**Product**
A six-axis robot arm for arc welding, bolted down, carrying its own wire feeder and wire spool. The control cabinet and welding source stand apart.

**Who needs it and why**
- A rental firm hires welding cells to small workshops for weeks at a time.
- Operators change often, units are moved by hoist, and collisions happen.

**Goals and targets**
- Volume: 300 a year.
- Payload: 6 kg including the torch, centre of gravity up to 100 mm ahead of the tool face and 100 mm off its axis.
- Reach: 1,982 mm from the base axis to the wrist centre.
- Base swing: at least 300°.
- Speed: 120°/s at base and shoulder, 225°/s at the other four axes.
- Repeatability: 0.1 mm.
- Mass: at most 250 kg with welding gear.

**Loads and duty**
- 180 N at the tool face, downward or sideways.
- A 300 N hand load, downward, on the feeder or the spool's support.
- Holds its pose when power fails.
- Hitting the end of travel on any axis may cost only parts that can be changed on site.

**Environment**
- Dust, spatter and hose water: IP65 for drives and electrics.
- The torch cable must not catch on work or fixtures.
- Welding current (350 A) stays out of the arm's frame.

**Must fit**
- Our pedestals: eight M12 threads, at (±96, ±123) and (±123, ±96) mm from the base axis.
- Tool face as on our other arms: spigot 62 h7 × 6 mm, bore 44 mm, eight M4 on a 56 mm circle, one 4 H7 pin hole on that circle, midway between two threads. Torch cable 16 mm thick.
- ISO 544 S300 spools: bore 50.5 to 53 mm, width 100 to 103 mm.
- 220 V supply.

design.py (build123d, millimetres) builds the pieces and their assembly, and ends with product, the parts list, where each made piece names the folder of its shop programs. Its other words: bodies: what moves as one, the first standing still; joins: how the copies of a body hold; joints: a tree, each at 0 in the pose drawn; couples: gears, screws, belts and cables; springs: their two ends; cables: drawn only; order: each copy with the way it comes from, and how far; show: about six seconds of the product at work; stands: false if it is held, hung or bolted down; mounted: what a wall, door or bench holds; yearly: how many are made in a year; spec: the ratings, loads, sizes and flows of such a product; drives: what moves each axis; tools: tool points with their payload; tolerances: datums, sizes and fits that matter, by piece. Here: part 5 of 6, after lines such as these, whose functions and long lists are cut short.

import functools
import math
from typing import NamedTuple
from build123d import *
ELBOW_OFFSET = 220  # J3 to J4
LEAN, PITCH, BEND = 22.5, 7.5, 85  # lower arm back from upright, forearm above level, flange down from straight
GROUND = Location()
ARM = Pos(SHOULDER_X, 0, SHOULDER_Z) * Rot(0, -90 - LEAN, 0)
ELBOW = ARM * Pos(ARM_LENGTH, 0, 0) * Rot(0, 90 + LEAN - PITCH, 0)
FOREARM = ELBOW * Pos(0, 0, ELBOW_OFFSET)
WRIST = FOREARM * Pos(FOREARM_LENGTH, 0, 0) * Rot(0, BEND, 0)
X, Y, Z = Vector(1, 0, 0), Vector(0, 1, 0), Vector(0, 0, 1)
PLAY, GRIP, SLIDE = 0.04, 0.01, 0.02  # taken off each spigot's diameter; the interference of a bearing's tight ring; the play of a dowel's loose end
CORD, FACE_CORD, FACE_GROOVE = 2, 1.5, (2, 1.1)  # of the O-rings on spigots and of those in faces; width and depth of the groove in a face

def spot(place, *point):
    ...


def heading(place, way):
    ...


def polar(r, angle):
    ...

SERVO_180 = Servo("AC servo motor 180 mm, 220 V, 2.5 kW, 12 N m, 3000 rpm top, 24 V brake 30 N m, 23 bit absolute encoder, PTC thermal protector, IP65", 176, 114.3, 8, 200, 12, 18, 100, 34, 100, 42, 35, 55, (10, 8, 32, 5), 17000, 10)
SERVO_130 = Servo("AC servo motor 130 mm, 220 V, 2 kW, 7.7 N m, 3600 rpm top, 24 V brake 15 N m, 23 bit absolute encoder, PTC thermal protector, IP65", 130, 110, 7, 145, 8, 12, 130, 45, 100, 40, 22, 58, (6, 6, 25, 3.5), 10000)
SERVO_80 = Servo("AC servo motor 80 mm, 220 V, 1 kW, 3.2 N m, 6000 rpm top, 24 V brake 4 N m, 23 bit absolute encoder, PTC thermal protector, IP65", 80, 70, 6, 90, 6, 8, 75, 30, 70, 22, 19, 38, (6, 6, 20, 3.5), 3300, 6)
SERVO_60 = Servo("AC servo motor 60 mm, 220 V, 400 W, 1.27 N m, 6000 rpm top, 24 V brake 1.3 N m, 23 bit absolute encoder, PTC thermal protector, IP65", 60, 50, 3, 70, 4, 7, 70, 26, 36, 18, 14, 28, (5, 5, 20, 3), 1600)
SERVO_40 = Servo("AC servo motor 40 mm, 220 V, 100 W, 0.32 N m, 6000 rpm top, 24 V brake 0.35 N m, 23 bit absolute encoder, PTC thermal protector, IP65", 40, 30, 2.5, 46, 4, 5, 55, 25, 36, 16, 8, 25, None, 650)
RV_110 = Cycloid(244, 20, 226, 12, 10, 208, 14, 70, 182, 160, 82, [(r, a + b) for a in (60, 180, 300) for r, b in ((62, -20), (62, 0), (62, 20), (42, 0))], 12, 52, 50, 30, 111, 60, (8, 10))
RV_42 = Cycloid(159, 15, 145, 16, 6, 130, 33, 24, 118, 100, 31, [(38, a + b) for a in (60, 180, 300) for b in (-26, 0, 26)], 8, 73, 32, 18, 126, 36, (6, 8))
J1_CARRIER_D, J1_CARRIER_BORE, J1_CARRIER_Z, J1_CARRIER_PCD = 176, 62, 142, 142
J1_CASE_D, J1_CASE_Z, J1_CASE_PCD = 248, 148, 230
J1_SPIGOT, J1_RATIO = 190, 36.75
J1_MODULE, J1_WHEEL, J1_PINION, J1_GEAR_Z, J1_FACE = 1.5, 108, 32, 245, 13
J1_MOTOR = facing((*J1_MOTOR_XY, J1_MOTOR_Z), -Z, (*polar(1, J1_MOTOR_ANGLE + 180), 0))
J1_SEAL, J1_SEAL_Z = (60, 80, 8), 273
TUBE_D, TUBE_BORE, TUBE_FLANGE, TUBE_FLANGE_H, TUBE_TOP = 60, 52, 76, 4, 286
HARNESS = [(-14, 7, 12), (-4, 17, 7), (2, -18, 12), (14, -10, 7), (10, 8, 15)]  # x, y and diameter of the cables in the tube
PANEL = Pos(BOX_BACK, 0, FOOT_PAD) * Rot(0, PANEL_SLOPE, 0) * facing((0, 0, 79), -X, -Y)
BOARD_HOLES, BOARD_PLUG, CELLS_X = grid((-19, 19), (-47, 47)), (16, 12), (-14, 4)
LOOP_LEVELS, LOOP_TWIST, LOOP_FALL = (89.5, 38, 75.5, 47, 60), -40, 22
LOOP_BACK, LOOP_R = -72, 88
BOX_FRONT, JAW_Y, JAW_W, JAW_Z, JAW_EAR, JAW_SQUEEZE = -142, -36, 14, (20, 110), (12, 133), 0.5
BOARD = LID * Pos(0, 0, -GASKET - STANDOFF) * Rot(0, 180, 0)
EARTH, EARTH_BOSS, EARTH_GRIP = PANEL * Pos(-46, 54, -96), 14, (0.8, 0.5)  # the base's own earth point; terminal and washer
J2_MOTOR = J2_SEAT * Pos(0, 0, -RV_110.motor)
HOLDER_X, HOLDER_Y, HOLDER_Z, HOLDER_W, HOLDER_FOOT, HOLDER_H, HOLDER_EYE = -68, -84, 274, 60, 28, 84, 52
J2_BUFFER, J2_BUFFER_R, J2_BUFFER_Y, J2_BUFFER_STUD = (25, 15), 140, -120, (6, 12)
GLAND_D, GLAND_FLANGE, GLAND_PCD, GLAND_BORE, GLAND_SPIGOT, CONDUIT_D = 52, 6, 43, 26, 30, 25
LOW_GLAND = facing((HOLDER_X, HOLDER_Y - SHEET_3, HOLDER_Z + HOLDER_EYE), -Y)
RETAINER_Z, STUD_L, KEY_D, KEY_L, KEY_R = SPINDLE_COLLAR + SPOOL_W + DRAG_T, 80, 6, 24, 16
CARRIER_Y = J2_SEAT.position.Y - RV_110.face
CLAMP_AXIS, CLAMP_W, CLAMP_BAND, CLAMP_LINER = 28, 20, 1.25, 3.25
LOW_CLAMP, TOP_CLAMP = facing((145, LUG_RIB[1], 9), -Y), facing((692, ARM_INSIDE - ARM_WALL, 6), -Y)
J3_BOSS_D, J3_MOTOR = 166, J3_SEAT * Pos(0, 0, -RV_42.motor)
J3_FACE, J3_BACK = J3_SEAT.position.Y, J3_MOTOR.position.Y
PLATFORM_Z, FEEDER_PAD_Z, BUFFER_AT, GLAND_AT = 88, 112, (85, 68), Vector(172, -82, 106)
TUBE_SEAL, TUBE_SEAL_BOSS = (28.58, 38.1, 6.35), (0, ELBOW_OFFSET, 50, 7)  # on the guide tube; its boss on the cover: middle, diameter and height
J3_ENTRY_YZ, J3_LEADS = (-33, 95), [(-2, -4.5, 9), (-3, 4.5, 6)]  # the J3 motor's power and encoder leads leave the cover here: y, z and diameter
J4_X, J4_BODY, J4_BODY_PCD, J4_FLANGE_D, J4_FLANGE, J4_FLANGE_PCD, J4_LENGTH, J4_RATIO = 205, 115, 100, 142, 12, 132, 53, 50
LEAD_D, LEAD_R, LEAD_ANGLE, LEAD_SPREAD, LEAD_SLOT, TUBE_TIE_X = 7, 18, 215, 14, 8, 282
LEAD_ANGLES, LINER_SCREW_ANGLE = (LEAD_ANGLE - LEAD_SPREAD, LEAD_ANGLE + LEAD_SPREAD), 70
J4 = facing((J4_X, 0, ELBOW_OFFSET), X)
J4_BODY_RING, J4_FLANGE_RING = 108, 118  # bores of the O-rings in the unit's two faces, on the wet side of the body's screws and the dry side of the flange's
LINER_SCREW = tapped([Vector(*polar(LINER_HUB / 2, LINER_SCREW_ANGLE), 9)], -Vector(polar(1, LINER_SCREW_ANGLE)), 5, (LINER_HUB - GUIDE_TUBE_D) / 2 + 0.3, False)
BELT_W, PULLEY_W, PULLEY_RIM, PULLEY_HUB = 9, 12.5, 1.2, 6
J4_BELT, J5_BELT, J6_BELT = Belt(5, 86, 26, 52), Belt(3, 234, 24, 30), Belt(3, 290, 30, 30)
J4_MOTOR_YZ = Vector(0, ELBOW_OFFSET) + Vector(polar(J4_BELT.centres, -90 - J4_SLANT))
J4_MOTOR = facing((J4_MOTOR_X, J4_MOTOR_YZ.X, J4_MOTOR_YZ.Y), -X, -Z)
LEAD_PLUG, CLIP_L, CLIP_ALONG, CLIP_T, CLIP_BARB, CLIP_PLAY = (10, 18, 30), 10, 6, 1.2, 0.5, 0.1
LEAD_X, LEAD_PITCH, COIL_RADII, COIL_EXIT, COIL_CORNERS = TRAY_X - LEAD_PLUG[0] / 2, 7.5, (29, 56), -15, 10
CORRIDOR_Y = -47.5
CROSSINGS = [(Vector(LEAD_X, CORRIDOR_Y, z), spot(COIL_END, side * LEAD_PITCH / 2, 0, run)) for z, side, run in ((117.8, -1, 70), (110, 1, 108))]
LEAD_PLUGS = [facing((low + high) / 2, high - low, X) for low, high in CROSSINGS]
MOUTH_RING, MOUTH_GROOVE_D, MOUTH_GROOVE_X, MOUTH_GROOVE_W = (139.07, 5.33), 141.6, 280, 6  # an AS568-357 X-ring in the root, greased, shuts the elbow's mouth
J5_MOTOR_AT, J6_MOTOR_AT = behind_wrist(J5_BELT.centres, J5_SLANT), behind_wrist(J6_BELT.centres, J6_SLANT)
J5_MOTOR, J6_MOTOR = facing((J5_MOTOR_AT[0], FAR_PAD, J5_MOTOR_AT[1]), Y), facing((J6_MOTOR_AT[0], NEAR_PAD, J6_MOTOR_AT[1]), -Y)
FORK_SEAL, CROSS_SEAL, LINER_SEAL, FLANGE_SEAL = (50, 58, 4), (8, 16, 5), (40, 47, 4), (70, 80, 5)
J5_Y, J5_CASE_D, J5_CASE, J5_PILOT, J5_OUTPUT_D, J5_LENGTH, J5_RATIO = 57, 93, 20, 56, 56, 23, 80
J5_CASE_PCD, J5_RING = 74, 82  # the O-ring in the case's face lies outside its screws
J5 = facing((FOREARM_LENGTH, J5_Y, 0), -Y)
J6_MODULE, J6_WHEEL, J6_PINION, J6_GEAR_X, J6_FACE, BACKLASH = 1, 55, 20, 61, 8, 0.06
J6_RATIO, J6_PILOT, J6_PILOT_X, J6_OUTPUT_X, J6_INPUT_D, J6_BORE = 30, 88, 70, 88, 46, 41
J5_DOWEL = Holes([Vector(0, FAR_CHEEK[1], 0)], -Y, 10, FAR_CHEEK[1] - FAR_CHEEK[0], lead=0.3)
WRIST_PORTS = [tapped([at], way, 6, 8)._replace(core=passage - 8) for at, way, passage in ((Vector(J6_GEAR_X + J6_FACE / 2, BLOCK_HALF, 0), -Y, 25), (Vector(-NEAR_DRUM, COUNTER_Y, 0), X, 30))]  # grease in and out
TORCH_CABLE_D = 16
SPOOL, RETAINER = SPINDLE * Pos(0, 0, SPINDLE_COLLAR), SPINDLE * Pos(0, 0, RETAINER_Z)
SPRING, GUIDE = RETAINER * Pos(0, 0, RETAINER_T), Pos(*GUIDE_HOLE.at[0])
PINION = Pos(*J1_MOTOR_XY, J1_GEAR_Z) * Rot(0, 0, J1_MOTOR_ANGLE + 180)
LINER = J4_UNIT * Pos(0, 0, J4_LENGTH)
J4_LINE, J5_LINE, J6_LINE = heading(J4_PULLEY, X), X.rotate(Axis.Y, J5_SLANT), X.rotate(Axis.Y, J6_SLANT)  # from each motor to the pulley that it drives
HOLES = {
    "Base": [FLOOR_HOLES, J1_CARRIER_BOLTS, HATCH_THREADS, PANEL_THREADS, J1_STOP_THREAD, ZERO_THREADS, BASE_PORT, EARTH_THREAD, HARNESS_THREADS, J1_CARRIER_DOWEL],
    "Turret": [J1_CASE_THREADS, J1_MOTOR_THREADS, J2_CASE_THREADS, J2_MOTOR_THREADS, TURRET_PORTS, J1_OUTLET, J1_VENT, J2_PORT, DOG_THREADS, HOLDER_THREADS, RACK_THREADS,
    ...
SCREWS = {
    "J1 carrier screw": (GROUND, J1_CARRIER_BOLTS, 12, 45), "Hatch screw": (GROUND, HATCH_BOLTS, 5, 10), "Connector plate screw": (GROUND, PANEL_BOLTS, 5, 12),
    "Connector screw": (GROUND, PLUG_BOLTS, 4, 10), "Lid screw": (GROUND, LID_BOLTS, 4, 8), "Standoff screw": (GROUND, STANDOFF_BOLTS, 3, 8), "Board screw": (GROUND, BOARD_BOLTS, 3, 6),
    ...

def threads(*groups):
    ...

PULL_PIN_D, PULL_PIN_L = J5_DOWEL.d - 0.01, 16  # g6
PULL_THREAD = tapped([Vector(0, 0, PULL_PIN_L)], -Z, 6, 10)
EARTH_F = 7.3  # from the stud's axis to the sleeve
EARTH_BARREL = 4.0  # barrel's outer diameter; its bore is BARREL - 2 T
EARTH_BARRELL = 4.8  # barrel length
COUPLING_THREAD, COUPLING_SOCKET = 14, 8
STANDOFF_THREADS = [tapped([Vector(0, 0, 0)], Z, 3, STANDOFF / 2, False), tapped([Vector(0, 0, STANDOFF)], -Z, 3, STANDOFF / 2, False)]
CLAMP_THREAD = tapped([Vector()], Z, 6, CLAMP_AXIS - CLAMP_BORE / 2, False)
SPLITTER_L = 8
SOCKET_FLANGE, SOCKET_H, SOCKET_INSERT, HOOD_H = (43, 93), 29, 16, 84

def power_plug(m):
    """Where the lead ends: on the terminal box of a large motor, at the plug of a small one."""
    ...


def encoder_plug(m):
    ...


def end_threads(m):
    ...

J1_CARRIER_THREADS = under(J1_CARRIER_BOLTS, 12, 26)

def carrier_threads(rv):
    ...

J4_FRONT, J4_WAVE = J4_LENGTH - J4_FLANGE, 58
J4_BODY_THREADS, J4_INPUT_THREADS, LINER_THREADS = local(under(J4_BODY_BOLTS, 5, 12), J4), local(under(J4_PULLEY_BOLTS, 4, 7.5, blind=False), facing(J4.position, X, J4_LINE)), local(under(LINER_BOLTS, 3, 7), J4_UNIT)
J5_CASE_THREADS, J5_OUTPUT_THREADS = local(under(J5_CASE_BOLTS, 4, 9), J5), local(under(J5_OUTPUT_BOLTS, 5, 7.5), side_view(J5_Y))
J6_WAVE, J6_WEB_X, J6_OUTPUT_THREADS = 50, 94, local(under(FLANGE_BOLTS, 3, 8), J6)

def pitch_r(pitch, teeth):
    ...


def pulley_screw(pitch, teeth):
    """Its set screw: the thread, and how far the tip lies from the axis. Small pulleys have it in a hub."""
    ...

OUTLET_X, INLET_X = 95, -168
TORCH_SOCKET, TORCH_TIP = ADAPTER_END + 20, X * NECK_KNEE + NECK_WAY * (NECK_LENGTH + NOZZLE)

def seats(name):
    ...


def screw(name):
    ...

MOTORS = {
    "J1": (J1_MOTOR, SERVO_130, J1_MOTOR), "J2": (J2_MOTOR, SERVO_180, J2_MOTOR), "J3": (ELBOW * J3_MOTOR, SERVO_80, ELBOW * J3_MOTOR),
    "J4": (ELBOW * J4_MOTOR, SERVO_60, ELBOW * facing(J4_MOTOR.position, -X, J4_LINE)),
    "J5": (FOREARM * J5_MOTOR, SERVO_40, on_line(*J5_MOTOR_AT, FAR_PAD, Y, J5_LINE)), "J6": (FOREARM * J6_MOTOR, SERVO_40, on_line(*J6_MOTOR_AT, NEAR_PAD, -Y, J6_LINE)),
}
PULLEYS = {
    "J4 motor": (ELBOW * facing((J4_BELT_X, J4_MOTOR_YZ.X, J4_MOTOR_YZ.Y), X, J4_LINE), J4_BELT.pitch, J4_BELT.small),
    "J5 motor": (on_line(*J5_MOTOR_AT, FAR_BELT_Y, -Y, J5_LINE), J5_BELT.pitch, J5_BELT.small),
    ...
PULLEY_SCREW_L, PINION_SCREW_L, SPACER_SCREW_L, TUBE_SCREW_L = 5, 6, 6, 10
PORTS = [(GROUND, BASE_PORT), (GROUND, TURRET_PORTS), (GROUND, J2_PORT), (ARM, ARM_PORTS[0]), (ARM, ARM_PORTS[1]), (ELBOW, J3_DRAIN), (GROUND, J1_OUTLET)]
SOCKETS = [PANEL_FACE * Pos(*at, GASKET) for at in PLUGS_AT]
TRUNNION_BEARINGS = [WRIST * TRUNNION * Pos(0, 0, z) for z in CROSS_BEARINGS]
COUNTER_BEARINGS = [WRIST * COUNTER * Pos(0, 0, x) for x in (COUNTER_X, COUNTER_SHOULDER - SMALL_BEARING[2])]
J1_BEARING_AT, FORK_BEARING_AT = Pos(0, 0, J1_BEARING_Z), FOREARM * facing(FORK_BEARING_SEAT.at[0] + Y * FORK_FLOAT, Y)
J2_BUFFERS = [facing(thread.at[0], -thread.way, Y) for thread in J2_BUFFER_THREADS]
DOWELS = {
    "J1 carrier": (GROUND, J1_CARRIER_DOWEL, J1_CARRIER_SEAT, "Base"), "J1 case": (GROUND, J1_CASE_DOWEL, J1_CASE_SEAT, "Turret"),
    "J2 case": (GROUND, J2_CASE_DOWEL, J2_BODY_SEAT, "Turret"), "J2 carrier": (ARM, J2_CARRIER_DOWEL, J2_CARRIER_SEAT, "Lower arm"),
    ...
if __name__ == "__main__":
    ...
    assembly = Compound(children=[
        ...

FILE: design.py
        *[place * screw("J4 pulley screw") for place in seats("J4 pulley screw")],  # J4 pulley screw
        *[place * screw("Tray screw") for place in seats("Tray screw")],  # Tray screw
        *[place * screw("Feeder bracket screw") for place in seats("Feeder bracket screw")],  # Feeder bracket screw
        *[place * screw("Block screw") for place in seats("Block screw")],  # Block screw
        *[place * screw("Feeder screw") for place in seats("Feeder screw")],  # Feeder screw
        *[place * screw("J4 flange screw") for place in seats("J4 flange screw")],  # J4 flange screw
        *[place * screw("Liner screw") for place in seats("Liner screw")],  # Liner screw
        *[place * screw("Root cover screw") for place in seats("Root cover screw")],  # Root cover screw
        *[place * screw("Near cover screw") for place in seats("Near cover screw")],  # Near cover screw
        *[place * screw("Far cover screw") for place in seats("Far cover screw")],  # Far cover screw
        *[place * screw("J5 motor screw") for place in seats("J5 motor screw")],  # J5 motor screw
        *[place * screw("J6 motor screw") for place in seats("J6 motor screw")],  # J6 motor screw
        *[place * screw("J5 plate screw") for place in seats("J5 plate screw")],  # J5 plate screw
        *[place * screw("J6 plate screw") for place in seats("J6 plate screw")],  # J6 plate screw
        *[place * screw("J5 case screw") for place in seats("J5 case screw")],  # J5 case screw
        *[place * screw("Trunnion screw") for place in seats("Trunnion screw")],  # Trunnion screw
        *[place * screw("J5 output screw") for place in seats("J5 output screw")],  # J5 output screw
        *[place * screw("J6 case screw") for place in seats("J6 case screw")],  # J6 case screw
        *[place * screw("Flange screw") for place in seats("Flange screw")],  # Flange screw
        *[place * screw("Adapter screw") for place in seats("Adapter screw")],  # Adapter screw
        *[place * screw("Torch screw") for place in seats("Torch screw")],  # Torch screw
    ])


# ================================================================ product
def numbered(name, *numbers):
    return [f"{name}-{n}" for n in numbers]


def copies(*names):
    """All copies of these screws, and the first of every other piece."""
    return [copy for name in names for copy in ([name] if name[-1].isdigit() and name[-2] == "-" else numbered(name, *range(1, len(SCREWS[name][1].at) + 1 if name in SCREWS else 2)))]


def made(name, material, finish):
    folder = name.lower().replace(" ", "_")
    return {name: {"folder": folder, "material": material, "finish": finish, "threads": threads(*(h for h in HOLES.get(name, ()) if h.pitch))}}


def bought(sold_as, material, finish, grams, *holes, **more):
    return {"bought": sold_as, "material": material, "finish": finish, "grams": round(grams, 3), **({"threads": threads(*holes)} if holes else {}), **more}


def fixed_parts(axis):
    return [f"{axis} motor stator", f"{axis} motor brake", f"{axis} motor encoder"]


def motor_pieces(axis, m):
    shares = {"stator": ("steel", BLACK, 0.62), "rotor": ("steel", "bright steel", 0.2), "brake": ("steel", BLACK, 0.14), "encoder": ("aluminium", BLACK, 0.04)}
    return {f"{axis} motor {part}": bought(m.name, material, finish, share * m.grams, *(end_threads(m) if part == "rotor" else ())) for part, (material, finish, share) in shares.items()}


def rings(name, sold_as, grams=0):
    return {f"{name} {ring} ring": bought(sold_as, "bearing steel", "bright steel", share * grams) if grams else {"bought": sold_as} for ring, share in (("inner", 0.35), ("outer", 0.65))}


def o_ring(seat_d):
    return {"bought": f"ORING {seat_d - 1.5 * CORD:g}x{CORD}"}


def shaft_seal(size, grams):
    return bought("rotary shaft seal {:g} x {:g} x {:g}, type A, nbr".format(*size), "rubber", "black rubber", grams)


def diamond_pin(hole):
    sold_as = f"diamond dowel pin {hole.d} p6 x {hole.d + hole.depth}, relieved head {hole.d - PLAY:g} x {hole.d}, hardened"
    return bought(sold_as, "steel", "bright steel", hole.d ** 2 * (hole.d + hole.depth) / 190)


def male(d, pitch, length):
    return {"threads": [{"male": True, "d": d, "pitch": pitch, "from": [0, 0, 0], "to": [0, 0, -length]}]}


def belt_piece(belt):
    length = belt.pitch * belt.teeth
    return bought(f"timing belt round-tooth {belt.pitch} mm, {BELT_W} wide, endless, {length} long, {belt.teeth} teeth", "rubber", "black rubber", length * belt.pitch / 150, flexible=True)


def pulley_pieces(name, pitch, teeth):
    thread = pulley_screw(pitch, teeth)[0]
    sold_as = f"flanged toothed pulley {teeth}-{pitch}M-{BELT_W}, bore {'14 with keyway' if pitch == 5 else 8}, one set screw"
    return {f"{name} pulley": bought(sold_as, "aluminium 6061", "aluminium", 0.11 * pitch_r(pitch, teeth) ** 2, thread), f"{name} set screw": {"bought": f"ISO4026 M{thread.d}x{PULLEY_SCREW_L}", "finish": "blackened steel"}}


BLACK, GREY = "#2b2b2c paint", "#bcbdbf paint"
IRON, CAST_AL, BAR_AL = "ductile iron", "aluminium A356", "aluminium 6061-T6"
STEEL, BRACKET_STEEL, TOUGH_STEEL, GEAR_STEEL = "mild steel S235", "structural steel S355", "alloy steel 42CrMo4", "case-hardening steel 16MnCr5"
J1_UNIT = "hollow cycloidal reducer 100C, 36.75 to 1, 980 N m, with centre gear"
J2_UNIT = "cycloidal reducer 110E, 111 to 1, 1078 N m, with input gear"
J3_UNIT = "cycloidal reducer 42N, 126 to 1, 412 N m, with input gear"
J4_REDUCER = "strain wave reducer, size 32, sealed, with output bearing and hollow shaft 50, 50 to 1, 76 N m"
J5_REDUCER = "strain wave reducer, size 20, sealed, with output bearing and input shaft, 80 to 1, 34 N m"
J6_REDUCER = "strain wave reducer, size 25, with output bearing and hollow shaft 41, 30 to 1, 15 N m"
BEVEL_PAIR = "straight bevel gear pair, module 1, 18 and 18 teeth, case-hardened"
CONNECTOR = "heavy-duty connector, size 10B, 9 poles of 40 A, 12 poles of 10 A and earth, 400 V, keyed"
SIGNAL_CONNECTOR = "heavy-duty connector, size 10B, 42 poles and earth, 250 V 10 A, keyed"
STUD_BUFFER = "rubber stop buffer 25 x 15 with one stud M6 x 12, 70 Shore A"
PIPE_CLAMP = "rubber-lined pipe clamp 25 mm, hinged, with an M6 boss nut, zinc steel"
CABLE_TIE = "cable tie 4.8 x 200, nylon, 220 N"
RING_TERMINAL = "crimp ring terminal M5, blue, 1.5-2.5 mm2"
TORCH = "robot MIG torch 350 A, air-cooled, on an insulated collision mount"
WIRE_SPOOL = "spool S300 of 1.2 mm aluminium welding wire"

pieces = {
    **made("Base", IRON, BLACK), **made("Turret", IRON, BLACK), **made("Lower arm", IRON, GREY),
    **made("Elbow housing", CAST_AL, GREY), **made("Forearm", CAST_AL, GREY), **made("Wrist housing", CAST_AL, GREY),
    **made("Near cover", CAST_AL, GREY), **made("Far cover", CAST_AL, GREY), **made("Elbow cover", CAST_AL, GREY),
    **made("Connector plate", STEEL, BLACK), **made("Battery lid", STEEL, BLACK), **made("Hatch", STEEL, BLACK), **made("Stop dog", BRACKET_STEEL, BLACK),
    **made("Access cover", STEEL, BLACK), **made("Feeder bracket", BRACKET_STEEL, BLACK), **made("Hub cover", STEEL, GREY), **made("Root cover", STEEL, GREY),
    **made("Spool bracket", BRACKET_STEEL, "#d0702a paint"), **made("Conduit holder", BRACKET_STEEL, BLACK), **made("Zero plate", STEEL, "zinc steel"),
    **made("J4 motor plate", STEEL, "zinc steel"), **made("Wrist motor plate", STEEL, "zinc steel"),
    **made("Connector gasket", "rubber NBR", "black rubber"), **made("Lid gasket", "rubber NBR", "black rubber"), **made("Hatch gasket", "rubber NBR", "black rubber"),
    **made("Forearm gasket", "rubber NBR", "grey rubber"), **made("Elbow gasket", "rubber NBR", "grey rubber"), **made("Root gasket", "rubber NBR", "grey rubber"),
    **made("Access gasket", "rubber NBR", "black rubber"), **made("Stop pad", "rubber NBR", "black rubber"),
    **made("Insulating block", "acetal (POM)", "white plastic"), **made("Cable liner", "acetal (POM)", "white plastic"),
    **made("Fixed jaw", "acetal (POM)", "white plastic"), **made("Loose jaw", "acetal (POM)", "white plastic"), **made("Lead tray", "PA6", "black plastic"),
    **made("Flange liner", "stainless steel 303", "stainless steel"), **made("Guide tube", "stainless steel 304", "stainless steel"),
    **made("Drag ring", "felt", "grey felt"), **made("Brake spring", "stainless steel 304", "stainless steel"),
    **made("Battery board", "FR4", "green plastic"),
    **made("Cable tube", "steel C45", "bright steel"), **made("Cross shaft", "steel C45", "bright steel"),
    **made("Trunnion", "steel C45", "bright steel"), **made("Bearing spacer", "steel C45", "bright steel"), **made("Tool flange", "stainless steel 303", "stainless steel"),
    **made("J1 pinion", GEAR_STEEL, "bright steel"), **made("Countershaft", GEAR_STEEL, "bright steel"), **made("J6 gear", TOUGH_STEEL, "bright steel"),
    **made("Spool spindle", BAR_AL, "aluminium"), **made("Spool retainer", BAR_AL, "aluminium"), **made("J4 pulley", BAR_AL, "aluminium"),
    **made("Hub cap", BAR_AL, BLACK), **made("Torch adapter", BAR_AL, BLACK), **made("Dowel keeper", STEEL, "zinc steel"),
    "J1 reducer case": bought(J1_UNIT, "alloy steel", BLACK, 8600), "J1 reducer carrier": bought(J1_UNIT, "alloy steel", "grey steel", 9400, J1_CARRIER_THREADS), "J1 centre gear": bought(J1_UNIT, "alloy steel", "bright steel", 2100),
    "J2 reducer case": bought(J2_UNIT, "alloy steel", BLACK, 6400), "J2 reducer carrier": bought(J2_UNIT, "alloy steel", BLACK, 10300, carrier_threads(RV_110)), "J2 input gear": bought(J2_UNIT, "alloy steel", "bright steel", 700),
    "J3 reducer case": bought(J3_UNIT, "alloy steel", BLACK, 2100), "J3 reducer carrier": bought(J3_UNIT, "alloy steel", BLACK, 3950, carrier_threads(RV_42)), "J3 input gear": bought(J3_UNIT, "alloy steel", "bright steel", 250),
    "J4 reducer body": bought(J4_REDUCER, "alloy steel", "grey steel", 1900, J4_BODY_THREADS), "J4 reducer output": bought(J4_REDUCER, "alloy steel", "grey steel", 1200, LINER_THREADS),
    "J4 reducer input": bought(J4_REDUCER, "alloy steel", "bright steel", 300, J4_INPUT_THREADS),
    "J5 reducer case": bought(J5_REDUCER, "alloy steel", "blackened steel", 630, J5_CASE_THREADS), "J5 reducer output": bought(J5_REDUCER, "alloy steel", "bright steel", 270, J5_OUTPUT_THREADS),
    "J5 reducer input": bought(J5_REDUCER, "alloy steel", "bright steel", 100),
    "J6 reducer case": bought(J6_REDUCER, "alloy steel", BLACK, 920), "J6 reducer output": bought(J6_REDUCER, "alloy steel", "bright steel", 260, J6_OUTPUT_THREADS),
    "J6 reducer input": bought(J6_REDUCER, "alloy steel", "bright steel", 140), "Flange seal": shaft_seal(FLANGE_SEAL, 12) | {"finish": "#6b2a20 rubber"},
    **{name: piece for axis, (_, m, _) in MOTORS.items() for name, piece in motor_pieces(axis, m).items()},
    **{name: piece for pulley, (_, pitch, teeth) in PULLEYS.items() for name, piece in pulley_pieces(pulley, pitch, teeth).items()},
    "J4 belt": belt_piece(J4_BELT), "J5 belt": belt_piece(J5_BELT), "J6 belt": belt_piece(J6_BELT),
    "Bevel pinion": bought(BEVEL_PAIR, "alloy steel", "blackened steel", 9), "Bevel wheel": bought(BEVEL_PAIR, "alloy steel", "blackened steel", 13),
    **rings("Small bearing", "BEARING 608"), **rings("Countershaft bearing", "BEARING 608"), **rings("Fork bearing", "thin section bearing 50 x 65 x 7, radial, 6.1 kN", 52),
    **rings("J1 bearing", "thin section bearing 80 x 100 x 10, radial, 15 kN", 150),
    "J1 shaft seal": shaft_seal(J1_SEAL, 38), "Tube seal": shaft_seal(TUBE_SEAL, 7), "Fork seal": shaft_seal(FORK_SEAL, 6), "Cross shaft seal": shaft_seal(CROSS_SEAL, 1.5), "Liner seal": shaft_seal(LINER_SEAL, 4),
    "Sealing cap": bought("gearbox sealing cap 35 x 5, nbr on a steel shell", "rubber", "black rubber", 7),
    "J1 reducer O-ring": o_ring(J1_SPIGOT), "J2 reducer O-ring": o_ring(RV_110.body), "J3 reducer O-ring": o_ring(RV_42.body), "Tube O-ring": o_ring(J1_CARRIER_BORE),
    **{f"{axis} motor O-ring": o_ring(MOTORS[axis][1].pilot) for axis in ("J1", "J2", "J3")},
    **{f"{name} O-ring": {"bought": f"ORING {bore}x{FACE_CORD}"} for name, bore in (("J4 body", J4_BODY_RING), ("J4 flange", J4_FLANGE_RING), ("J5 reducer", J5_RING))},
    "Mouth seal": bought("X-ring {} x {}, AS568-357, nbr 70".format(*MOUTH_RING), "rubber", "black rubber", 13),
    "Grease plug": bought("taper screw plug DIN906 M10x1, steel, hexagon socket 5", "steel", "zinc steel", 3.9, **male(10, 1, 8)), "Wrist plug": {"bought": "ISO4026 M6x6"},
    "Stop washer": bought("large or penny washer ISO7093 M8, 24 x 2, zinc steel", "mild steel", "zinc steel", 6.23),
    "Jaw washer": bought("large or penny washer ISO7093 M6, 18 x 1.6, zinc steel", "mild steel", "zinc steel", 2.8),
    "J2 buffer stud": bought(STUD_BUFFER, "steel", "zinc steel", 10, **male(J2_BUFFER_STUD[0], 1, J2_BUFFER_STUD[1])), "J2 buffer": bought(STUD_BUFFER, "rubber", "black rubber", 8),
    "Buffer": bought("polyurethane stop buffer 26 x 15 with a steel sleeve for M10", "TPU", "black rubber", 8),
    "Low gland": bought("flanged metal gland for 25 mm corrugated conduit, IP66", "aluminium", "aluminium", 36), "Top gland": bought("flanged gland for 25 mm corrugated conduit, IP66", "PA6", "black plastic", 16),
    "Conduit clamp": bought(PIPE_CLAMP, "mild steel", "zinc steel", 38, CLAMP_THREAD), "Clamp liner": bought(PIPE_CLAMP, "rubber", "black rubber", 7),
    **{name: bought(CABLE_TIE, "PA6", "black plastic", 1.45, flexible=True) for name in ("Tray tie", "Tube tie")},
    "Grommet": bought("rubber grommet for a 38 mm hole, 38 x 28, 6 mm panel", "rubber", "black rubber", 9, flexible=True),
    "J3 cable entry": bought("split cable entry seal for a 24 mm hole, two cables, with strain relief, IP65", "rubber", "black rubber", 5, flexible=True),
    "Cable entry": bought("split cable entry seal for a 72 mm bore, five cables, with strain relief, IP65", "rubber", "black rubber", 70),
    "Harness splitter": bought("moulded cable breakout for a 32 mm bore, one cable to five, IP67", "rubber", "black rubber", 9),
    "Lead plug": bought("in-line plug and socket, 18 poles in three rows, 250 V 5 A, keyed and latched", "PA6", "black plastic", 10),
    "Liner coupling": bought("insulating bulkhead coupling M12 x 1.5 with a collet nut for a 7 mm wire liner", "PA6", "black plastic", 5, **male(12, 1.5, COUPLING_THREAD)), "Coupling nut": {"bought": "ISO4035 M12x1.5"},
    "Brake stud": {"bought": f"ROD M10x{STUD_L}"}, "Brake washer": {"bought": "ISO7089 M10"}, "Brake nut": {"bought": "ISO7040 M10"}, "Retainer pin": {"bought": f"ISO2338 {KEY_D}x{KEY_L}"},
    "Socket gasket": bought("flange gasket for a size 10B bulkhead housing, nbr", "rubber", "black rubber", 2),
    "Connector socket": bought(CONNECTOR, "aluminium", "#d2d3d4 paint", 210), "Connector hood": bought(CONNECTOR, "aluminium", "#d2d3d4 paint", 240),
    "Signal socket": bought(SIGNAL_CONNECTOR, "aluminium", "#d2d3d4 paint", 210), "Signal hood": bought(SIGNAL_CONNECTOR, "aluminium", "#d2d3d4 paint", 240),
    "Earth terminal": bought(RING_TERMINAL, "copper, tinned", "tin", 0.76), "Earth sleeve": bought(RING_TERMINAL, "pvc", "blue plastic", 0.09), "Earth washer": {"bought": "DIN137 M5"},
    "Gland nut": {"bought": "ISO10511 M4"},
    "Standoff": bought("brass hexagon spacer, 10 long, M3 through", "brass", "brass", 1.7, *STANDOFF_THREADS),
    "Pinion set screw": {"bought": f"ISO4026 M6x{PINION_SCREW_L}"}, "Spacer set screw": {"bought": f"ISO4026 M5x{SPACER_SCREW_L}"}, "Tube set screw": {"bought": f"ISO4026 M5x{TUBE_SCREW_L}"},
    **{f"{name} dowel": diamond_pin(hole) for name, (_, hole, *_) in DOWELS.items()},
    "J5 dowel": bought(f"dowel pin {J5_DOWEL.d} g6 x {PULL_PIN_L}, hardened, with an M6 pulling thread", "steel", "bright steel", 7.5, PULL_THREAD),
    **{name: bought("slotted spring pin ISO 8752 2 x 12, heavy duty, 2.82 kN", "spring steel", "blackened steel", 0.176, flexible=True) for name in ("Pinion pin", "Wheel pin")},
    "Wire feeder": bought("robot wire feeder with pancake motor, 24 V 80 W, four rolls, gas valve, 0.8 to 1.6 mm wire", "aluminium", "#e4e4e6 paint", 5200),
    "Wire spool": bought(WIRE_SPOOL, "PS", "white plastic", 700, prop=True), "Welding wire": bought(WIRE_SPOOL, "aluminium", "#e9e4c8 paint", 6000, prop=True),
    "Torch mount": bought(TORCH, "aluminium", "#333334 plastic", 1200), "Torch neck": bought(TORCH, "brass", "#d9d9da paint", 250),
    **{name: {"bought": f"ISO4762 M{m}x{length}", "finish": "zinc steel" if name == "J2 case screw" else "blackened steel"} for name, (_, _, m, length) in SCREWS.items()},
}

bodies = {
    "base": copies("Base"),
    "turret": copies("Turret", "J1 reducer case", "J1 reducer O-ring", "J1 bearing outer ring", "J1 shaft seal", *fixed_parts("J1"), "J1 motor O-ring", "J2 reducer case", "J2 reducer O-ring", *fixed_parts("J2"), "J2 motor O-ring",
                     "Cable entry", "Liner coupling", "Coupling nut", "Stop dog", "Conduit holder", "Low gland", *numbered("Gland nut", 1, 2, 3), "Spool bracket", "Spool spindle", "Drag ring", "Spool retainer", *numbered("Grease plug", 2, 3, 4, 8), "J1 case screw", "J1 motor screw", "J2 case screw", "J2 motor screw",
                     "Dog screw", "Holder screw", "Low gland screw", "Spool bracket screw", "Spindle screw", "J1 case dowel", "J2 case dowel", *numbered("J2 buffer stud", 1, 2), *numbered("J2 buffer", 1, 2),
                     "Retainer pin", "Brake stud", "Brake spring", "Brake washer", "Brake nut"),
    "lower arm": copies("Lower arm", "J2 reducer carrier", "J3 reducer carrier", "Hub cover", "Hub cap", *numbered("Grease plug", 5, 6), "J2 carrier screw", "J3 carrier screw", "Hub screw", "J2 carrier dowel", "J3 carrier dowel",
                        *numbered("Conduit clamp", 1, 2), *numbered("Clamp liner", 1, 2), "Low clamp screw", "Top clamp screw"),
    "elbow": copies("Elbow housing", "J3 reducer case", "J3 reducer O-ring", *fixed_parts("J3"), "J3 motor O-ring", "Grease plug-7", "J4 reducer body", *fixed_parts("J4"), "J4 motor plate", "J4 belt", "Buffer", "Top gland", "Access cover",
                    "Access gasket", "Harness splitter", *numbered("Lead plug", 1, 2), "Lead tray", "Tray tie", "J4 body O-ring", "J3 case dowel", "J4 body dowel",
                    "Elbow gasket", "Elbow cover", "Tube seal", "J3 cable entry", "Feeder bracket", "Insulating block", "Wire feeder", *(name for name, (link, *_) in SCREWS.items() if link is ELBOW and name not in ("J3 gear screw", "J4 pulley screw"))),
    "forearm": copies("Forearm", "J4 reducer output", "Cable liner", "Root cover", *numbered("Forearm gasket", 1, 2), "Near cover", "Far cover", *numbered("Wrist motor plate", 1, 2), *fixed_parts("J5"), *fixed_parts("J6"),
                      "Guide tube", "Tube set screw", "Tube tie", "Grommet", "Root gasket", "J4 flange dowel", "J4 flange O-ring", "Mouth seal", "J5 reducer O-ring",
                      "J5 reducer case", "J5 belt", "J6 belt", "Fork seal", "Fork bearing outer ring", *(name for name, (link, *_) in SCREWS.items() if link is FOREARM)),
    "wrist": copies("Wrist housing", "J5 reducer output", "J5 dowel", "Dowel keeper", "Sealing cap", "Trunnion", "Fork bearing inner ring", *numbered("Small bearing outer ring", 1, 2), *numbered("Countershaft bearing outer ring", 1, 2),
                    "Cross shaft seal", "Bearing spacer", "Spacer set screw", *numbered("Wrist plug", 1, 2), "Liner seal", "J6 reducer case", "Flange seal", "Trunnion screw", "J5 output screw", "J6 case screw"),
    "flange": copies("Tool flange", "J6 reducer output", "J6 output dowel", "Flange liner", "Tool dowel", "Torch adapter", "Torch mount", "Torch neck", "Flange screw", "Adapter screw", "Torch screw"),
    "J1 centre gear": copies("J1 centre gear", "J1 bearing inner ring"),
    "J1 rotor": copies("J1 motor rotor", "J1 pinion", "Pinion set screw"),
    "J2 rotor": copies("J2 motor rotor", "J2 input gear", "J2 gear screw"),
    "J3 rotor": copies("J3 motor rotor", "J3 input gear", "J3 gear screw"),
    "J4 input": copies("J4 reducer input", "J4 pulley", "J4 pulley screw"),
    "J4 rotor": copies("J4 motor rotor", "J4 motor pulley", "J4 motor set screw"),
    "J5 input": copies("J5 reducer input", "J5 input pulley", "J5 input set screw"),
    "J5 rotor": copies("J5 motor rotor", "J5 motor pulley", "J5 motor set screw"),
    "J6 input": copies("J6 reducer input", "J6 gear"),
    "countershaft": copies("Countershaft", "Bevel wheel", "Wheel pin", *numbered("Countershaft bearing inner ring", 1, 2)),
    "cross shaft": copies("Cross shaft", "Bevel pinion", "Pinion pin", "Cross shaft pulley", "Cross shaft set screw", *numbered("Small bearing inner ring", 1, 2)),
    "J6 rotor": copies("J6 motor rotor", "J6 motor pulley", "J6 motor set screw"),
    "spool": copies("Wire spool", "Welding wire"),
}


def hinge(name, on, moves, place, way, span=None):
    return {"name": name, "type": "hinge", "on": on, "moves": moves, "at": list(place.position), "axis": list(heading(place, way)), **({"range": span} if span else {})}


def shaft(body, on, place, way):
    return hinge(body, on, body, place, way)


def couple(follows, drive, first, second, **how):
    return {"follows": follows, "drive": drive, "between": copies(first, second), **how}


def drive(axis, rated, peak, speed, **more):
    return {"joint": axis, "by": copies(f"{axis} motor stator", f"{axis} motor rotor"), "rated": rated, "peak": peak, "speed": speed, "brake": True, **more}

joints = [
    hinge("J1", "base", "turret", Pos(0, 0, J1_CASE_Z), Z, [-170, 170]),
    hinge("J2", "turret", "lower arm", ARM * Pos(0, CARRIER_Y, 0), Y, [LEAN - 80, LEAN + 155]),
    hinge("J3", "lower arm", "elbow", ELBOW * Pos(0, J3_FACE, 0), Y, [-185, 70]),
    hinge("J4", "elbow", "forearm", FOREARM * Pos(J4_X + J4_FRONT, 0, 0), X, [-150, 150]),
    hinge("J5", "forearm", "wrist", WRIST, Y, [-130 - BEND, 130 - BEND]),
    hinge("J6", "wrist", "flange", WRIST * Pos(J6_OUTPUT_X, 0, 0), X, [-220, 220]),
    shaft("J1 centre gear", "turret", J1_BEARING_AT, Z), shaft("J1 rotor", "turret", J1_MOTOR, -Z), shaft("J2 rotor", "turret", J2_MOTOR, -Z), shaft("J3 rotor", "elbow", ELBOW * J3_MOTOR, -Z),
    shaft("J4 input", "elbow", ELBOW * J4, Z), shaft("J4 rotor", "elbow", ELBOW * J4_MOTOR, -Z), shaft("J5 input", "forearm", FOREARM * J5, -Z), shaft("J5 rotor", "forearm", FOREARM * J5_MOTOR, Z),
    shaft("J6 input", "wrist", WRIST * Pos(J6_PILOT_X, 0, 0), X), shaft("countershaft", "wrist", COUNTER_BEARINGS[0], Z), shaft("cross shaft", "wrist", TRUNNION_BEARINGS[0], Z), shaft("J6 rotor", "forearm", FOREARM * J6_MOTOR, Z),
    {**shaft("spool", "turret", SPOOL, Z), "holds_by": copies("Drag ring", "Wire spool")},
]
couples = [
    couple("J1 centre gear", "J1", "J1 centre gear", "J1 reducer carrier", ratio=-J1_RATIO, unit=True),
    couple("J1 rotor", "J1 centre gear", "J1 pinion", "J1 centre gear", ratio=-J1_WHEEL / J1_PINION),
    couple("J2 rotor", "J2", "J2 input gear", "J2 reducer carrier", ratio=RV_110.ratio, unit=True),
    couple("J3 rotor", "J3", "J3 input gear", "J3 reducer carrier", ratio=-RV_42.ratio, unit=True),
    couple("J4 input", "J4", "J4 reducer input", "J4 reducer output", ratio=-J4_RATIO, unit=True),
    couple("J4 rotor", "J4 input", "J4 motor pulley", "J4 pulley", belt="J4 belt-1"),
    couple("J5 input", "J5", "J5 reducer input", "J5 reducer output", ratio=-J5_RATIO, unit=True),
    couple("J5 rotor", "J5 input", "J5 motor pulley", "J5 input pulley", belt="J5 belt-1"),
    couple("J6 input", "J6", "J6 reducer input", "J6 reducer output", ratio=-J6_RATIO, unit=True),
    couple("countershaft", "J6 input", "Countershaft", "J6 gear", ratio=-J6_WHEEL / J6_PINION),
    # J5 also rolls the bevel wheel round its pinion, which the controller makes up for
    couple("cross shaft", "countershaft", "Bevel pinion", "Bevel wheel", ratio=-1),
    couple("J6 rotor", "cross shaft", "J6 motor pulley", "Cross shaft pulley", belt="J6 belt-1"),
]
joins = [[*copies(a, b), "press"] for a, b in (
    ("J1 shaft seal", "Turret"), ("Cable entry", "Turret"), ("J1 bearing inner ring", "J1 centre gear"), ("Retainer pin", "Spool spindle"), ("Harness splitter", "Elbow housing"), ("Tube seal", "Elbow cover"), ("J3 cable entry", "Elbow cover"),
    ("Fork seal", "Forearm"), ("Fork bearing inner ring", "Trunnion"), ("Cross shaft seal", "Trunnion"), ("Liner seal", "Wrist housing"), ("Flange seal", "J6 reducer case"), ("Sealing cap", "Wrist housing"), ("J6 gear", "J6 reducer input"),
    ("Pinion pin", "Cross shaft"), ("Wheel pin", "Countershaft"),
    *((f"{name} dowel", holder) for name, (*_, holder) in DOWELS.items()),
    *((f"Small bearing inner ring-{n}", "Cross shaft") for n in (1, 2)), *((f"Countershaft bearing inner ring-{n}", "Countershaft") for n in (1, 2)))]
joins += [[*copies(plug, "Lead tray"), "snap"] for plug in numbered("Lead plug", 1, 2)] + [[*copies("Tray tie", "Lead tray"), "tie"], [*copies("Tube tie", "Guide tube"), "tie"]]


# ---------------------------------------------------------------- order of assembly
# Every screw, set screw and plug in metal but the earth screw goes in with sealing thread locker. The faces of the carriers, the trunnion, the J6 reducer and the flange liner get liquid gasket;
# those of the J4 unit and the J5 case have O-rings, which grease holds in their grooves.
# The jaws and the conduit's clamps are shut on the harness on the bench, and the wrist's leads are laid in the liner before the guide tube.
# The harness is drawn through before the cable entry and the covers go on, which these steps leave out
def put(link, way, travel, *names):
    return {"put": [copy for name in names for copy in ([name] if name[0] == "@" else copies(name))], "from": list(heading(link, way)), "travel": travel}


def along(link, moves, *names):
    return {"put": put(link, Z, 0, *names)["put"], "path": [list(heading(link, move)) for move in moves]}


def first(*names):
    return {"put": copies(*names)}


def fit(name):
    link, holes, _, length = SCREWS[name]
    return put(link, -holes.way, length + (holes.sink[1] if holes.sink else 0) + 4, name)


def stretched(name):
    return {"put": copies(name), "in_place": "opened"}


def tied(name):
    return {"put": copies(name), "in_place": "tied"}


def looped(name):
    return {"put": copies(name), "in_place": "wound"}  # an endless belt is laid over its pulleys while the plate in its slots is slack


def group(name, *steps):
    return {"group": name, "steps": list(steps)}


def bearing(name, n=1):
    return f"{name} inner ring-{n}", f"{name} outer ring-{n}"


def motor(axis):
    return first(*fixed_parts(axis), f"{axis} motor rotor")


def pulley_on(name, link, way):
    return put(link, way, 40, f"{name} pulley"), put(PULLEYS[name][0], X, 26, f"{name} set screw")


def pinned(name):
    link, hole, *_ = DOWELS[name]
    return put(link, -hole.way, hole.depth + 4, f"{name} dowel")


def plug(number, link, holes):
    return put(link, -holes.way, 12, f"Grease plug-{number}")


order = [
    group("J1 reducer", first("J1 reducer case", "J1 reducer carrier", "J1 centre gear"), stretched("J1 reducer O-ring"), put(GROUND, Z, 20, *bearing("J1 bearing"))),
    group("turret", first("Turret"), pinned("J1 case"), pinned("J2 case"), put(GROUND, -Z, 80, "J1 shaft seal"), put(GROUND, -Z, 80, "@J1 reducer"), fit("J1 case screw")),
    group("cable tube", first("Cable tube"), stretched("Tube O-ring")),
    group("base", first("Base"), pinned("J1 carrier"), put(GROUND, Z, 30, "Stop pad"), put(GROUND, Z, 10, "Stop washer"), fit("J1 buffer screw"),
          put(GROUND, Z, 20, "@cable tube"), put(GROUND, Z, 170, "@turret"), fit("J1 carrier screw"), put(GROUND, -Z, 20, "Hatch gasket"), put(GROUND, -Z, 20, "Hatch"), fit("Hatch screw")),
    {"put": ["@base"]},
    put(GROUND, Z, 16, "Cable entry"), put(GROUND, X, 20, "Zero plate"), fit("Zero plate screw"), put(GROUND, X, 40, "Stop dog"), fit("Dog screw"),
    *(put(place, Z, 16, f"J2 buffer stud-{n}", f"J2 buffer-{n}") for n, place in enumerate(J2_BUFFERS, 1)),
    put(GROUND, Z, 40, "Conduit holder"), fit("Holder screw"), put(GROUND, -Y, 30, "Low gland"), fit("Low gland screw"), put(GROUND, Y, 12, *numbered("Gland nut", 1, 2, 3)),
    group("J1 motor", motor("J1"), stretched("J1 motor O-ring"), put(GROUND, -Z, 50, "J1 pinion"), put(PINION, X, 12, "Pinion set screw")),
    put(GROUND, Z, 80, "@J1 motor"), fit("J1 motor screw"),
    group("J2 reducer", first("J2 reducer case", "J2 reducer carrier"), stretched("J2 reducer O-ring")),
    put(GROUND, -Y, 90, "@J2 reducer"), fit("J2 case screw"),
    group("J2 motor", motor("J2"), stretched("J2 motor O-ring"), put(GROUND, -Y, 60, "J2 input gear"), fit("J2 gear screw")),
    put(GROUND, Y, 190, "@J2 motor"), fit("J2 motor screw"),
    group("lower arm", first("Lower arm"), pinned("J2 carrier"), pinned("J3 carrier")),
    put(GROUND, -Y, 70, "@lower arm"), fit("J2 carrier screw"),
    # the wrist is built into the forearm on the bench
    group("J4 reducer", first("J4 reducer body", "J4 reducer output", "J4 reducer input"), put(FOREARM, X, 130, "Cable liner"), fit("Liner screw"),
          put(FOREARM, X, 180, "Guide tube"), put(FOREARM * LINER, -LINER_SCREW.way, 16, "Tube set screw"), tied("Tube tie"), stretched("J4 body O-ring"), stretched("J4 flange O-ring")),
    group("J5 reducer", first("J5 reducer case", "J5 reducer output", "J5 reducer input"), stretched("J5 reducer O-ring")),
    group("countershaft", first("Countershaft"), put(WRIST, -X, 70, *bearing("Countershaft bearing", 2)), put(WRIST, -X, 60, "Bearing spacer"), put(WRIST, -X, 30, *bearing("Countershaft bearing", 1)),
          put(WRIST, -X, 25, "Bevel wheel"), put(WRIST, -Y, 20, "Wheel pin")),
    group("cross shaft", first("Cross shaft"), put(WRIST, Y, 20, *bearing("Small bearing", 1)), put(WRIST, Y, 20, "Bevel pinion"), put(FOREARM, J6_LINE, 15, "Pinion pin")),
    group("trunnion", first("Trunnion"), put(WRIST, Y, 20, *bearing("Fork bearing")), put(WRIST, Y, 20, "Cross shaft seal"), put(WRIST, Y, 40, "@cross shaft"), put(WRIST, -Y, 24, *bearing("Small bearing", 2))),
    # the J6 unit's wave generator comes loose: it stands on the anvil while its gear is pressed on, and then slides into the unit
    group("J6 input", first("J6 reducer input"), put(WRIST, -X, 12, "J6 gear")),
    group("J6 reducer", first("J6 reducer case", "J6 reducer output"), put(WRIST, X, 10, "Flange seal"), put(WRIST, -X, 30, "@J6 input")),
    group("tool flange", first("Tool flange"), pinned("J6 output")),
    group("J5 motor", motor("J5"), *pulley_on("J5 motor", FOREARM, Y), put(FOREARM, Y, 30, "Wrist motor plate-1"), fit("J5 motor screw")),
    group("J6 motor", motor("J6"), put(FOREARM, -Y, 30, "Wrist motor plate-2"), fit("J6 motor screw"), *pulley_on("J6 motor", FOREARM, -Y)),
    group("forearm", first("Forearm"), pinned("J4 flange"), stretched("Mouth seal"), put(FOREARM, X, 12, "Grommet"), put(FOREARM, -Y, 20, "Fork seal"), put(FOREARM, -X, 270, "@J4 reducer"), fit("J4 flange screw"),
          put(FOREARM, -Z, 20, "Root gasket"), put(FOREARM, -Z, 20, "Root cover"), fit("Root cover screw"),
          along(FOREARM, [Y * -33, X * 120], "@J5 reducer"), fit("J5 case screw"),
          put(FOREARM, X, 160, "Wrist housing"), put(WRIST, -Y, 120, "J5 dowel"), put(WRIST, -Y, 120, "Dowel keeper"), fit("J5 output screw"), put(WRIST, -Y, 60, "Sealing cap"),
          put(WRIST, X, 90, "@countershaft"), put(WRIST, Z, 40, "Spacer set screw"), put(WRIST, -Y, 40, "@trunnion"), fit("Trunnion screw"),
          put(WRIST, X, 40, "Liner seal"), put(WRIST, X, 40, "@J6 reducer"), fit("J6 case screw"), put(WRIST, X, 70, "Flange liner"), put(WRIST, X, 20, "@tool flange"), fit("Flange screw"),
          *(put(WRIST, -holes.way, 8, f"Wrist plug-{n}") for n, holes in enumerate(WRIST_PORTS, 1)),
          put(FOREARM, Y, 120, "@J5 motor"), fit("J5 plate screw"), *pulley_on("J5 input", FOREARM, Y), looped("J5 belt"),
          put(FOREARM, -Y, 120, "@J6 motor"), fit("J6 plate screw"), *pulley_on("Cross shaft", FOREARM, -Y), looped("J6 belt"),
          put(FOREARM, -Y, 30, "Forearm gasket-1"), put(FOREARM, -Y, 40, "Near cover"), fit("Near cover screw"), put(FOREARM, Y, 30, "Forearm gasket-2"), put(FOREARM, Y, 40, "Far cover"), fit("Far cover screw")),
    group("J3 reducer", first("J3 reducer case", "J3 reducer carrier"), stretched("J3 reducer O-ring")),
    group("J3 motor", motor("J3"), stretched("J3 motor O-ring"), put(ELBOW, -Y, 60, "J3 input gear"), fit("J3 gear screw")),
    group("elbow", first("Elbow housing"), pinned("J3 case"), pinned("J4 body"), put(ELBOW, -Y, 80, "@J3 reducer"), fit("J3 case screw"), put(ELBOW, Y, 150, "@J3 motor"), fit("J3 motor screw"), put(ELBOW, -Y, 30, "Buffer"), fit("J3 buffer screw"),
          put(ELBOW, -Y, 12, "Harness splitter"), put(ELBOW, -Y, 30, "Top gland"), fit("Top gland screw"), put(ELBOW, -Y, 20, "Access gasket"), put(ELBOW, -Y, 20, "Access cover"), fit("Access screw")),
    put(ELBOW, Y, 40, "@elbow"), fit("J3 carrier screw"),
    plug(1, *PORTS[0]), plug(2, *PORTS[1]), plug(3, *PORTS[1]), plug(4, *PORTS[2]), plug(5, *PORTS[3]), plug(6, *PORTS[4]), plug(7, *PORTS[5]), plug(8, *PORTS[6]),
    along(ARM, [Y * -4, X * -70, Y * -70], "Conduit clamp-1", "Clamp liner-1"), fit("Low clamp screw"), along(ARM, [Y * -2, X * 70, Y * -70], "Conduit clamp-2", "Clamp liner-2"), fit("Top clamp screw"),
    put(ARM, -Y, 30, "Hub cover"), put(ARM, -Y, 20, "Hub cap"), fit("Hub screw"),
    put(ELBOW, X, 200, "@forearm"), fit("J4 body screw"), put(ELBOW, -X, 110, "J4 pulley"), fit("J4 pulley screw"),
    group("J4 motor", motor("J4"), put(ELBOW, -X, 40, "J4 motor plate"), fit("J4 motor screw"), *pulley_on("J4 motor", ELBOW, -X)),
    put(ELBOW, -X, 145, "@J4 motor"), fit("J4 plate screw"), looped("J4 belt"),
    put(ELBOW, -X, 100, "Lead tray"), fit("Tray screw"), tied("Tray tie"), put(ELBOW, -X, 20, "Lead plug-1"), put(ELBOW, -X, 20, "Lead plug-2"),
    group("elbow cover", first("Elbow cover"), put(ELBOW, -X, 12, "Tube seal"), put(ELBOW, -X, 12, "J3 cable entry")),
    put(ELBOW, -X, 45, "Elbow gasket"), put(ELBOW, -X, 45, "@elbow cover"), fit("Elbow cover screw"),
    group("battery", first("Battery lid"), put(PANEL, -Z, 10, "Lid gasket"), put(PANEL, -Z, 15, *numbered("Standoff", 1, 2, 3, 4)), fit("Standoff screw"), put(PANEL, -Z, 20, "Battery board"), fit("Board screw")),
    put(PANEL, Z, 110, "Earth terminal", "Earth sleeve"), put(PANEL, Z, 110, "Earth washer"), fit("Earth screw"),
    group("harness clamp", first("Fixed jaw"), put(GROUND, -Y, 20, "Loose jaw"), fit("Jaw screw")),
    along(GROUND, [X * -40, Z * 5, X * -100], "@harness clamp"), put(GROUND, -X, 12, "Jaw washer-1"), put(GROUND, -X, 12, "Jaw washer-2"), fit("Harness clamp screw"),
    put(PANEL, Z, 20, "Connector gasket"), put(PANEL, Z, 20, "Connector plate"), fit("Connector plate screw"),
    *(step for n, name in enumerate(("Connector", "Signal"), 1) for step in (put(PANEL, Z, 10, f"Socket gasket-{n}"), put(PANEL, Z, 30, f"{name} socket", f"{name} hood"))), fit("Connector screw"),
    put(PANEL, Z, 50, "@battery"), fit("Lid screw"),
    # the welding equipment
    group("feeder bracket", first("Feeder bracket"), put(ELBOW, Z, 20, "Insulating block"), fit("Block screw")),
    put(ELBOW, Z, 40, "@feeder bracket"), fit("Feeder bracket screw"), put(ELBOW, Z, 40, "Wire feeder"), fit("Feeder screw"),
    group("spool bracket", first("Spool bracket"), put(GROUND, Y, 20, "Spool spindle"), fit("Spindle screw"), put(GROUND, Y, 14, "Retainer pin"), put(GROUND, Y, 24, "Brake stud"),
          put(GROUND, Z, 18, "Liner coupling"), put(GROUND, -Z, 12, "Coupling nut")),
    put(GROUND, Y, 40, "@spool bracket"), fit("Spool bracket screw"), put(GROUND, Y, 160, "Wire spool", "Welding wire"),
    *(put(GROUND, Y, 60, name) for name in ("Drag ring", "Spool retainer", "Brake spring", "Brake washer", "Brake nut")),
    group("torch adapter", first("Torch adapter"), pinned("Tool")),
    put(WRIST, X, 20, "@torch adapter"), fit("Adapter screw"), put(WRIST, X, 30, "Torch mount", "Torch neck"), fit("Torch screw"),
]

# ---------------------------------------------------------------- cables
# The controller is a cabinet of its own, with the six servo drivers, the brake outputs and the stop button, which cuts the drivers' supply and drops the brakes.
# Rails, through the two connectors on the base, one for power and one for signals:
#   motors: 3 x 220 V from each axis' driver, one contact a phase; rated and peak J1 9 and 27 A, J2 11 and 28 A (2.5 mm2) and J3 6 and 18 A (1.5 mm2) on the nine 40 A contacts,
#           J4 2.8 and 8.4 A, J5 and J6 1 and 3 A (0.5 mm2) on nine of the 10 A contacts
#   brakes: 24 V DC, 3.5 A in all, in the motors' power cables; one relay output for J1 to J3, one for J4 to J6, and their return, on the other three 10 A contacts
#   encoders: 5 V DC, 0.15 A and one RS-485 pair each, to the driver's encoder input; 3.6 V from the battery board keeps their count when the power is off
#   each motor's PTC: one pair in its encoder cable, to the driver, which also limits the current
#   earth: a wire to the base's earth screw, and one core in every power cable to the motor's case, which is screwed to its link
# The welding source is a unit of its own, left out with its leads: 24 V DC 4 A, gas and 350 A enter at the feeder's three inlets and go on through the torch cable, which
# also brings back the collision switch's pair. The insulating block and the torch's mount keep the welding current out of the arm.
# J1 and J2 have a power and an encoder cable each. One hybrid trunk of 15 mm serves J3 to J6: it runs in the conduit (bore 19.5) to the splitter in the elbow's wall,
# which gives J3 a power and an encoder lead, and J4, J5 and J6 one screened lead each of 14 cores, with an 18-pole plug at the motor. The wrist's two are unplugged in the lead tray to change the J4 belt.
#   poles of these plugs: row 1 three phases, earth and two for the brake; row 2 the screen, two PTC and three left empty; row 3 two for 5 V, two RS-485 and two for the battery
def cable(d, *legs, finish="black rubber", radius=None):
    """A cable through the corners of these legs (body, link, corners), which it rounds. A corner's fourth number is a radius of its own."""
    corners = [(body, spot(link, x, y, z)) for body, link, points in legs for x, y, z, *_ in points]
    radii = [own[0] if own else radius or 3.6 * d for _, _, points in legs for _, _, _, *own in points]
    ways = [(b - a).normalized() for (_, a), (_, b) in zip(corners, corners[1:])]
    spans = [(b - a).length for (_, a), (_, b) in zip(corners, corners[1:])]
    wanted = [0, *(r * math.tan(math.radians(a.get_angle(b)) / 2) for r, a, b in zip(radii[1:], ways, ways[1:])), 0]
    room = [min(1, 0.98 * span / (a + b + 0.01)) for span, a, b in zip(spans, wanted, wanted[1:])]
    through = [(*corners[0], ways[0])]
    for k, (body, p) in enumerate(corners[1:-1], 1):
        reach = max(wanted[k] * min(room[k - 1], room[k]), 1)
        through += [(body, p - ways[k - 1] * reach, ways[k - 1]), (body, p + ways[k] * reach, ways[k])]
    through.append((*corners[-1], ways[-1]))
    return {"d": d, "finish": finish, "through": [[body, list(p), list(way)] for body, p, way in through]}


def joined(first, second):
    """The first cable goes on inside the second."""
    return {**first, "through": first["through"][:-1] + second["through"]}


def up_j1(number, socket, offset, rise, onward, *legs):
    """From a connector's insert to the clamp, once round the drum, up the middle of J1, and straight through the cable entry."""
    (x, y, d), level = HARNESS[number], LOOP_LEVELS[number]
    u, v, _ = Vector(x, y).rotate(Axis.Z, LOOP_TWIST)
    tight, wide = max(3 * d, 36), LOOP_R - 8
    plan = [(BOX_FRONT - 42, JAW_Y, 3.6 * d), (-100, JAW_Y, tight), (-22, -LOOP_R, wide), (LOOP_R, -LOOP_R, wide), (LOOP_R, LOOP_R, wide), (LOOP_BACK, LOOP_R, tight), (LOOP_BACK, v, tight)]
    loop = [(p, q, level, r) for p, q, r in plan] + [(u, v, level + LOOP_FALL, tight), (u, v, J1_CARRIER_Z + 20)]
    return cable(d, ("base", socket, [(0, offset, -SOCKET_INSERT), (0, offset, -SOCKET_INSERT - 24)]), ("base", GROUND, loop), ("turret", GROUND, [(x, y, TUBE_TOP), (x, y, rise), *onward]), *legs)


def plugged(axis, plug, side, length):
    """The last straight before a plug, which is turned to this side of its motor."""
    return "turret", MOTORS[axis][0], [(side * (plug.X + run), plug.Y, plug.Z) for run in (length, 0)]


def split_off(x, z, y=CORRIDOR_Y):
    """A lead leaves the splitter here."""
    return [(GLAND_AT.X + x, GLAND_AT.Y + SPLITTER_L, z), (GLAND_AT.X + x, y, z)]


def to_j3(number, z, plug, *between):
    """From the splitter through the elbow's cover to a plug of the J3 motor."""
    u, v, d = J3_LEADS[number]
    entry = [(x, J3_ENTRY_YZ[0] + u, J3_ENTRY_YZ[1] + v) for x in (120, 88)]
    return cable(d, ("elbow", ELBOW, [*split_off(0, z, -55), *entry, *between]), ("elbow", ELBOW * J3_MOTOR, [plug + X * 30, plug]))


COIL_LEAD_IN = [[(132, 24), (142, 20), (151, 19), (175, LEAD_R)], [(LEAD_X, 36), (LEAD_X, 27), (131, 21), (164, LEAD_R)]]  # x and radius of the corners in the spout


def coil(number):
    """The corners of a lead's coil, an eighth of a turn apart: from its outer end inward, and through the spout to the liner."""
    angle = lambda k: COIL_EXIT + 22.5 + 45 * k
    radii = [COIL_RADII[1] + (COIL_RADII[0] - COIL_RADII[1]) * k / (COIL_CORNERS - 1) + (number - 0.5) * LEAD_PITCH for k in range(COIL_CORNERS)]
    flat = [(LEAD_X, *polar(r / math.cos(math.pi / 8), angle(k)), r) for k, r in enumerate(radii)]
    angles = [angle(COIL_CORNERS + k) for k in range(3)] + [LEAD_ANGLES[number]]
    return flat + [(x, *polar(r, a), 3.1 * LEAD_D) for (x, r), a in zip(COIL_LEAD_IN[number], angles)]


def to_wrist(number, motor, *corners):
    """From the splitter to its plug; from there through the coil, along the guide tube and over the partition; then past its motor and back to the socket."""
    (low, high), plug, (y, z) = CROSSINGS[number], LEAD_PLUGS[number], polar(LEAD_R, LEAD_ANGLES[number])
    return [cable(LEAD_D, ("elbow", ELBOW, [*split_off(0, low.Z), low, spot(plug, 0, 0, -LEAD_PLUG[2] / 2)]), radius=3 * LEAD_D),
            cable(LEAD_D, ("elbow", ELBOW, [spot(plug, 0, 0, LEAD_PLUG[2] / 2), high]), ("elbow", FOREARM, coil(number)), ("forearm", FOREARM, [(TUBE_TIE_X + 24, y, z), *corners]),
                  ("forearm", FOREARM * motor, [power_plug(SERVO_40) + X * 8]), radius=3 * LEAD_D)]


def in_clamp(place, *runs):
    return "lower arm", ARM * place, [(run, 0, CLAMP_AXIS) for run in runs]


POWER, SIGNAL = SOCKETS
# the conduit loops round J2, runs up inside the lower arm from clamp to clamp, and loops round J3
CONDUIT = cable(CONDUIT_D, ("turret", LOW_GLAND, [(0, 0, 2), (0, 0, 30)]), ("turret", GROUND, [(-66, -212, 288), (56, -268, 306)]),
                ("lower arm", ARM, [(0, -258, 26), (62, -240, 9)]), in_clamp(LOW_CLAMP, -32, 40), in_clamp(TOP_CLAMP, -40, 46), ("lower arm", ARM, [(788, -250, -24), (856, -250, -42)]),
                ("elbow", ELBOW, [(42, -246, 112), (172, -170, 106), GLAND_AT]), radius=3 * CONDUIT_D, finish="#333334 plastic")
cables = [
    up_j1(0, POWER, 24, 377, [], plugged("J1", power_plug(SERVO_130), 1, 62)),
    up_j1(1, SIGNAL, -8, 420, [(-28, -12, 497)], plugged("J1", encoder_plug(SERVO_130), 1, 60)),
    up_j1(2, POWER, 10, 380, [(14, 10, 450)], plugged("J2", power_plug(SERVO_180), -1, 90)),
    up_j1(3, SIGNAL, 8, 325, [(28, 16, 385), (34, 90, 420)], plugged("J2", encoder_plug(SERVO_180), -1, 92)),
    joined(up_j1(4, POWER, -6, 390, [(HOLDER_X, -52, HOLDER_Z + HOLDER_EYE), LOW_GLAND.position]), CONDUIT), CONDUIT,
    cable(7, ("base", POWER, [(-12, -27, -SOCKET_INSERT), (-12, -27, -44)]), ("base", SIGNAL, [(12, -27, -44), (12, -27, -SOCKET_INSERT)])),  # the trunk's encoder pairs cross to the signal socket
    cable(5, ("base", BOARD, [(*BOARD_PLUG, 9), (*BOARD_PLUG, 34)]), ("base", SIGNAL, [(0, 24, -SOCKET_INSERT - 28), (0, 24, -SOCKET_INSERT)])),  # battery to the six encoders
    cable(3.6, ("base", POWER, [(-12, 29, -SOCKET_INSERT), (-12, 29, -34)]), ("base", EARTH, [(88, -4, 56), (36, 0, 32), (30, 0, EARTH_BARREL / 2), (EARTH_F + EARTH_BARRELL - 1, 0, EARTH_BARREL / 2)]), finish="#8aa22e plastic"),  # earth, 2.5 mm2
    to_j3(0, 95.3, power_plug(SERVO_80)), to_j3(1, 103, encoder_plug(SERVO_80), (66, 6, 74)),
    # the J4, J5 and J6 motors are plugged in outside their rooms: each lead has a loop beside its motor that is long enough for it to be drawn right out
    cable(LEAD_D, ("elbow", ELBOW, [*split_off(8.5, J4_MOTOR_YZ.Y, -52.5), (209, -54, 127), (226, -55, 146), (262, -53, 146), (262, -47, J4_MOTOR_YZ.Y - 2)]), ("elbow", ELBOW * J4_MOTOR, [power_plug(SERVO_60) - Z * 10, power_plug(SERVO_60)]), radius=3 * LEAD_D),
    *to_wrist(0, J6_MOTOR, (400, -30, 14), (470, -26, 38), (545, -28, 38), (572, -28, 58), (646, -28, 58), (646, 34.5, J6_MOTOR_AT[1])),
    *to_wrist(1, J5_MOTOR, (370, 6, -28), (420, 32, -2), (470, 26, 38), (545, 28, 38), (572, 28, 58), (728, 28, 58), (728, -34.5, J5_MOTOR_AT[1])),
    # the torch cable, with wire, gas and welding current, runs through the hollow J4 and J6; its bow in the fork is the slack that the straight wrist takes up
    cable(TORCH_CABLE_D, ("elbow", FOREARM, [(OUTLET_X, 0, 0), (115, 0, 0)]), ("forearm", FOREARM, [(530, 0, 0), (600, 0, -22), (790, 0, -22), (900, 0, 42)]),
          ("wrist", WRIST, [(-42, 0, 0), (75, 0, 0)]), ("flange", WRIST, [(TORCH_SOCKET, 0, 0)])),
    # the wire's liner, from the spool's guide to the feeder, is 2 m long, which the arm's whole reach takes
    cable(7, ("turret", GUIDE, [Z * COUPLING_SOCKET, Z * 23, Z * 90]), ("turret", GROUND, [(-440, 200, 885), (-850, 575, 840)]),
          ("elbow", GROUND, [(-1015, 430, 1075), (-945, 325, 1200), (-715, 120, 1270)]), ("elbow", ELBOW, [(INLET_X - 170, 0, ELBOW_OFFSET), (INLET_X, 0, ELBOW_OFFSET)]), radius=500),
]
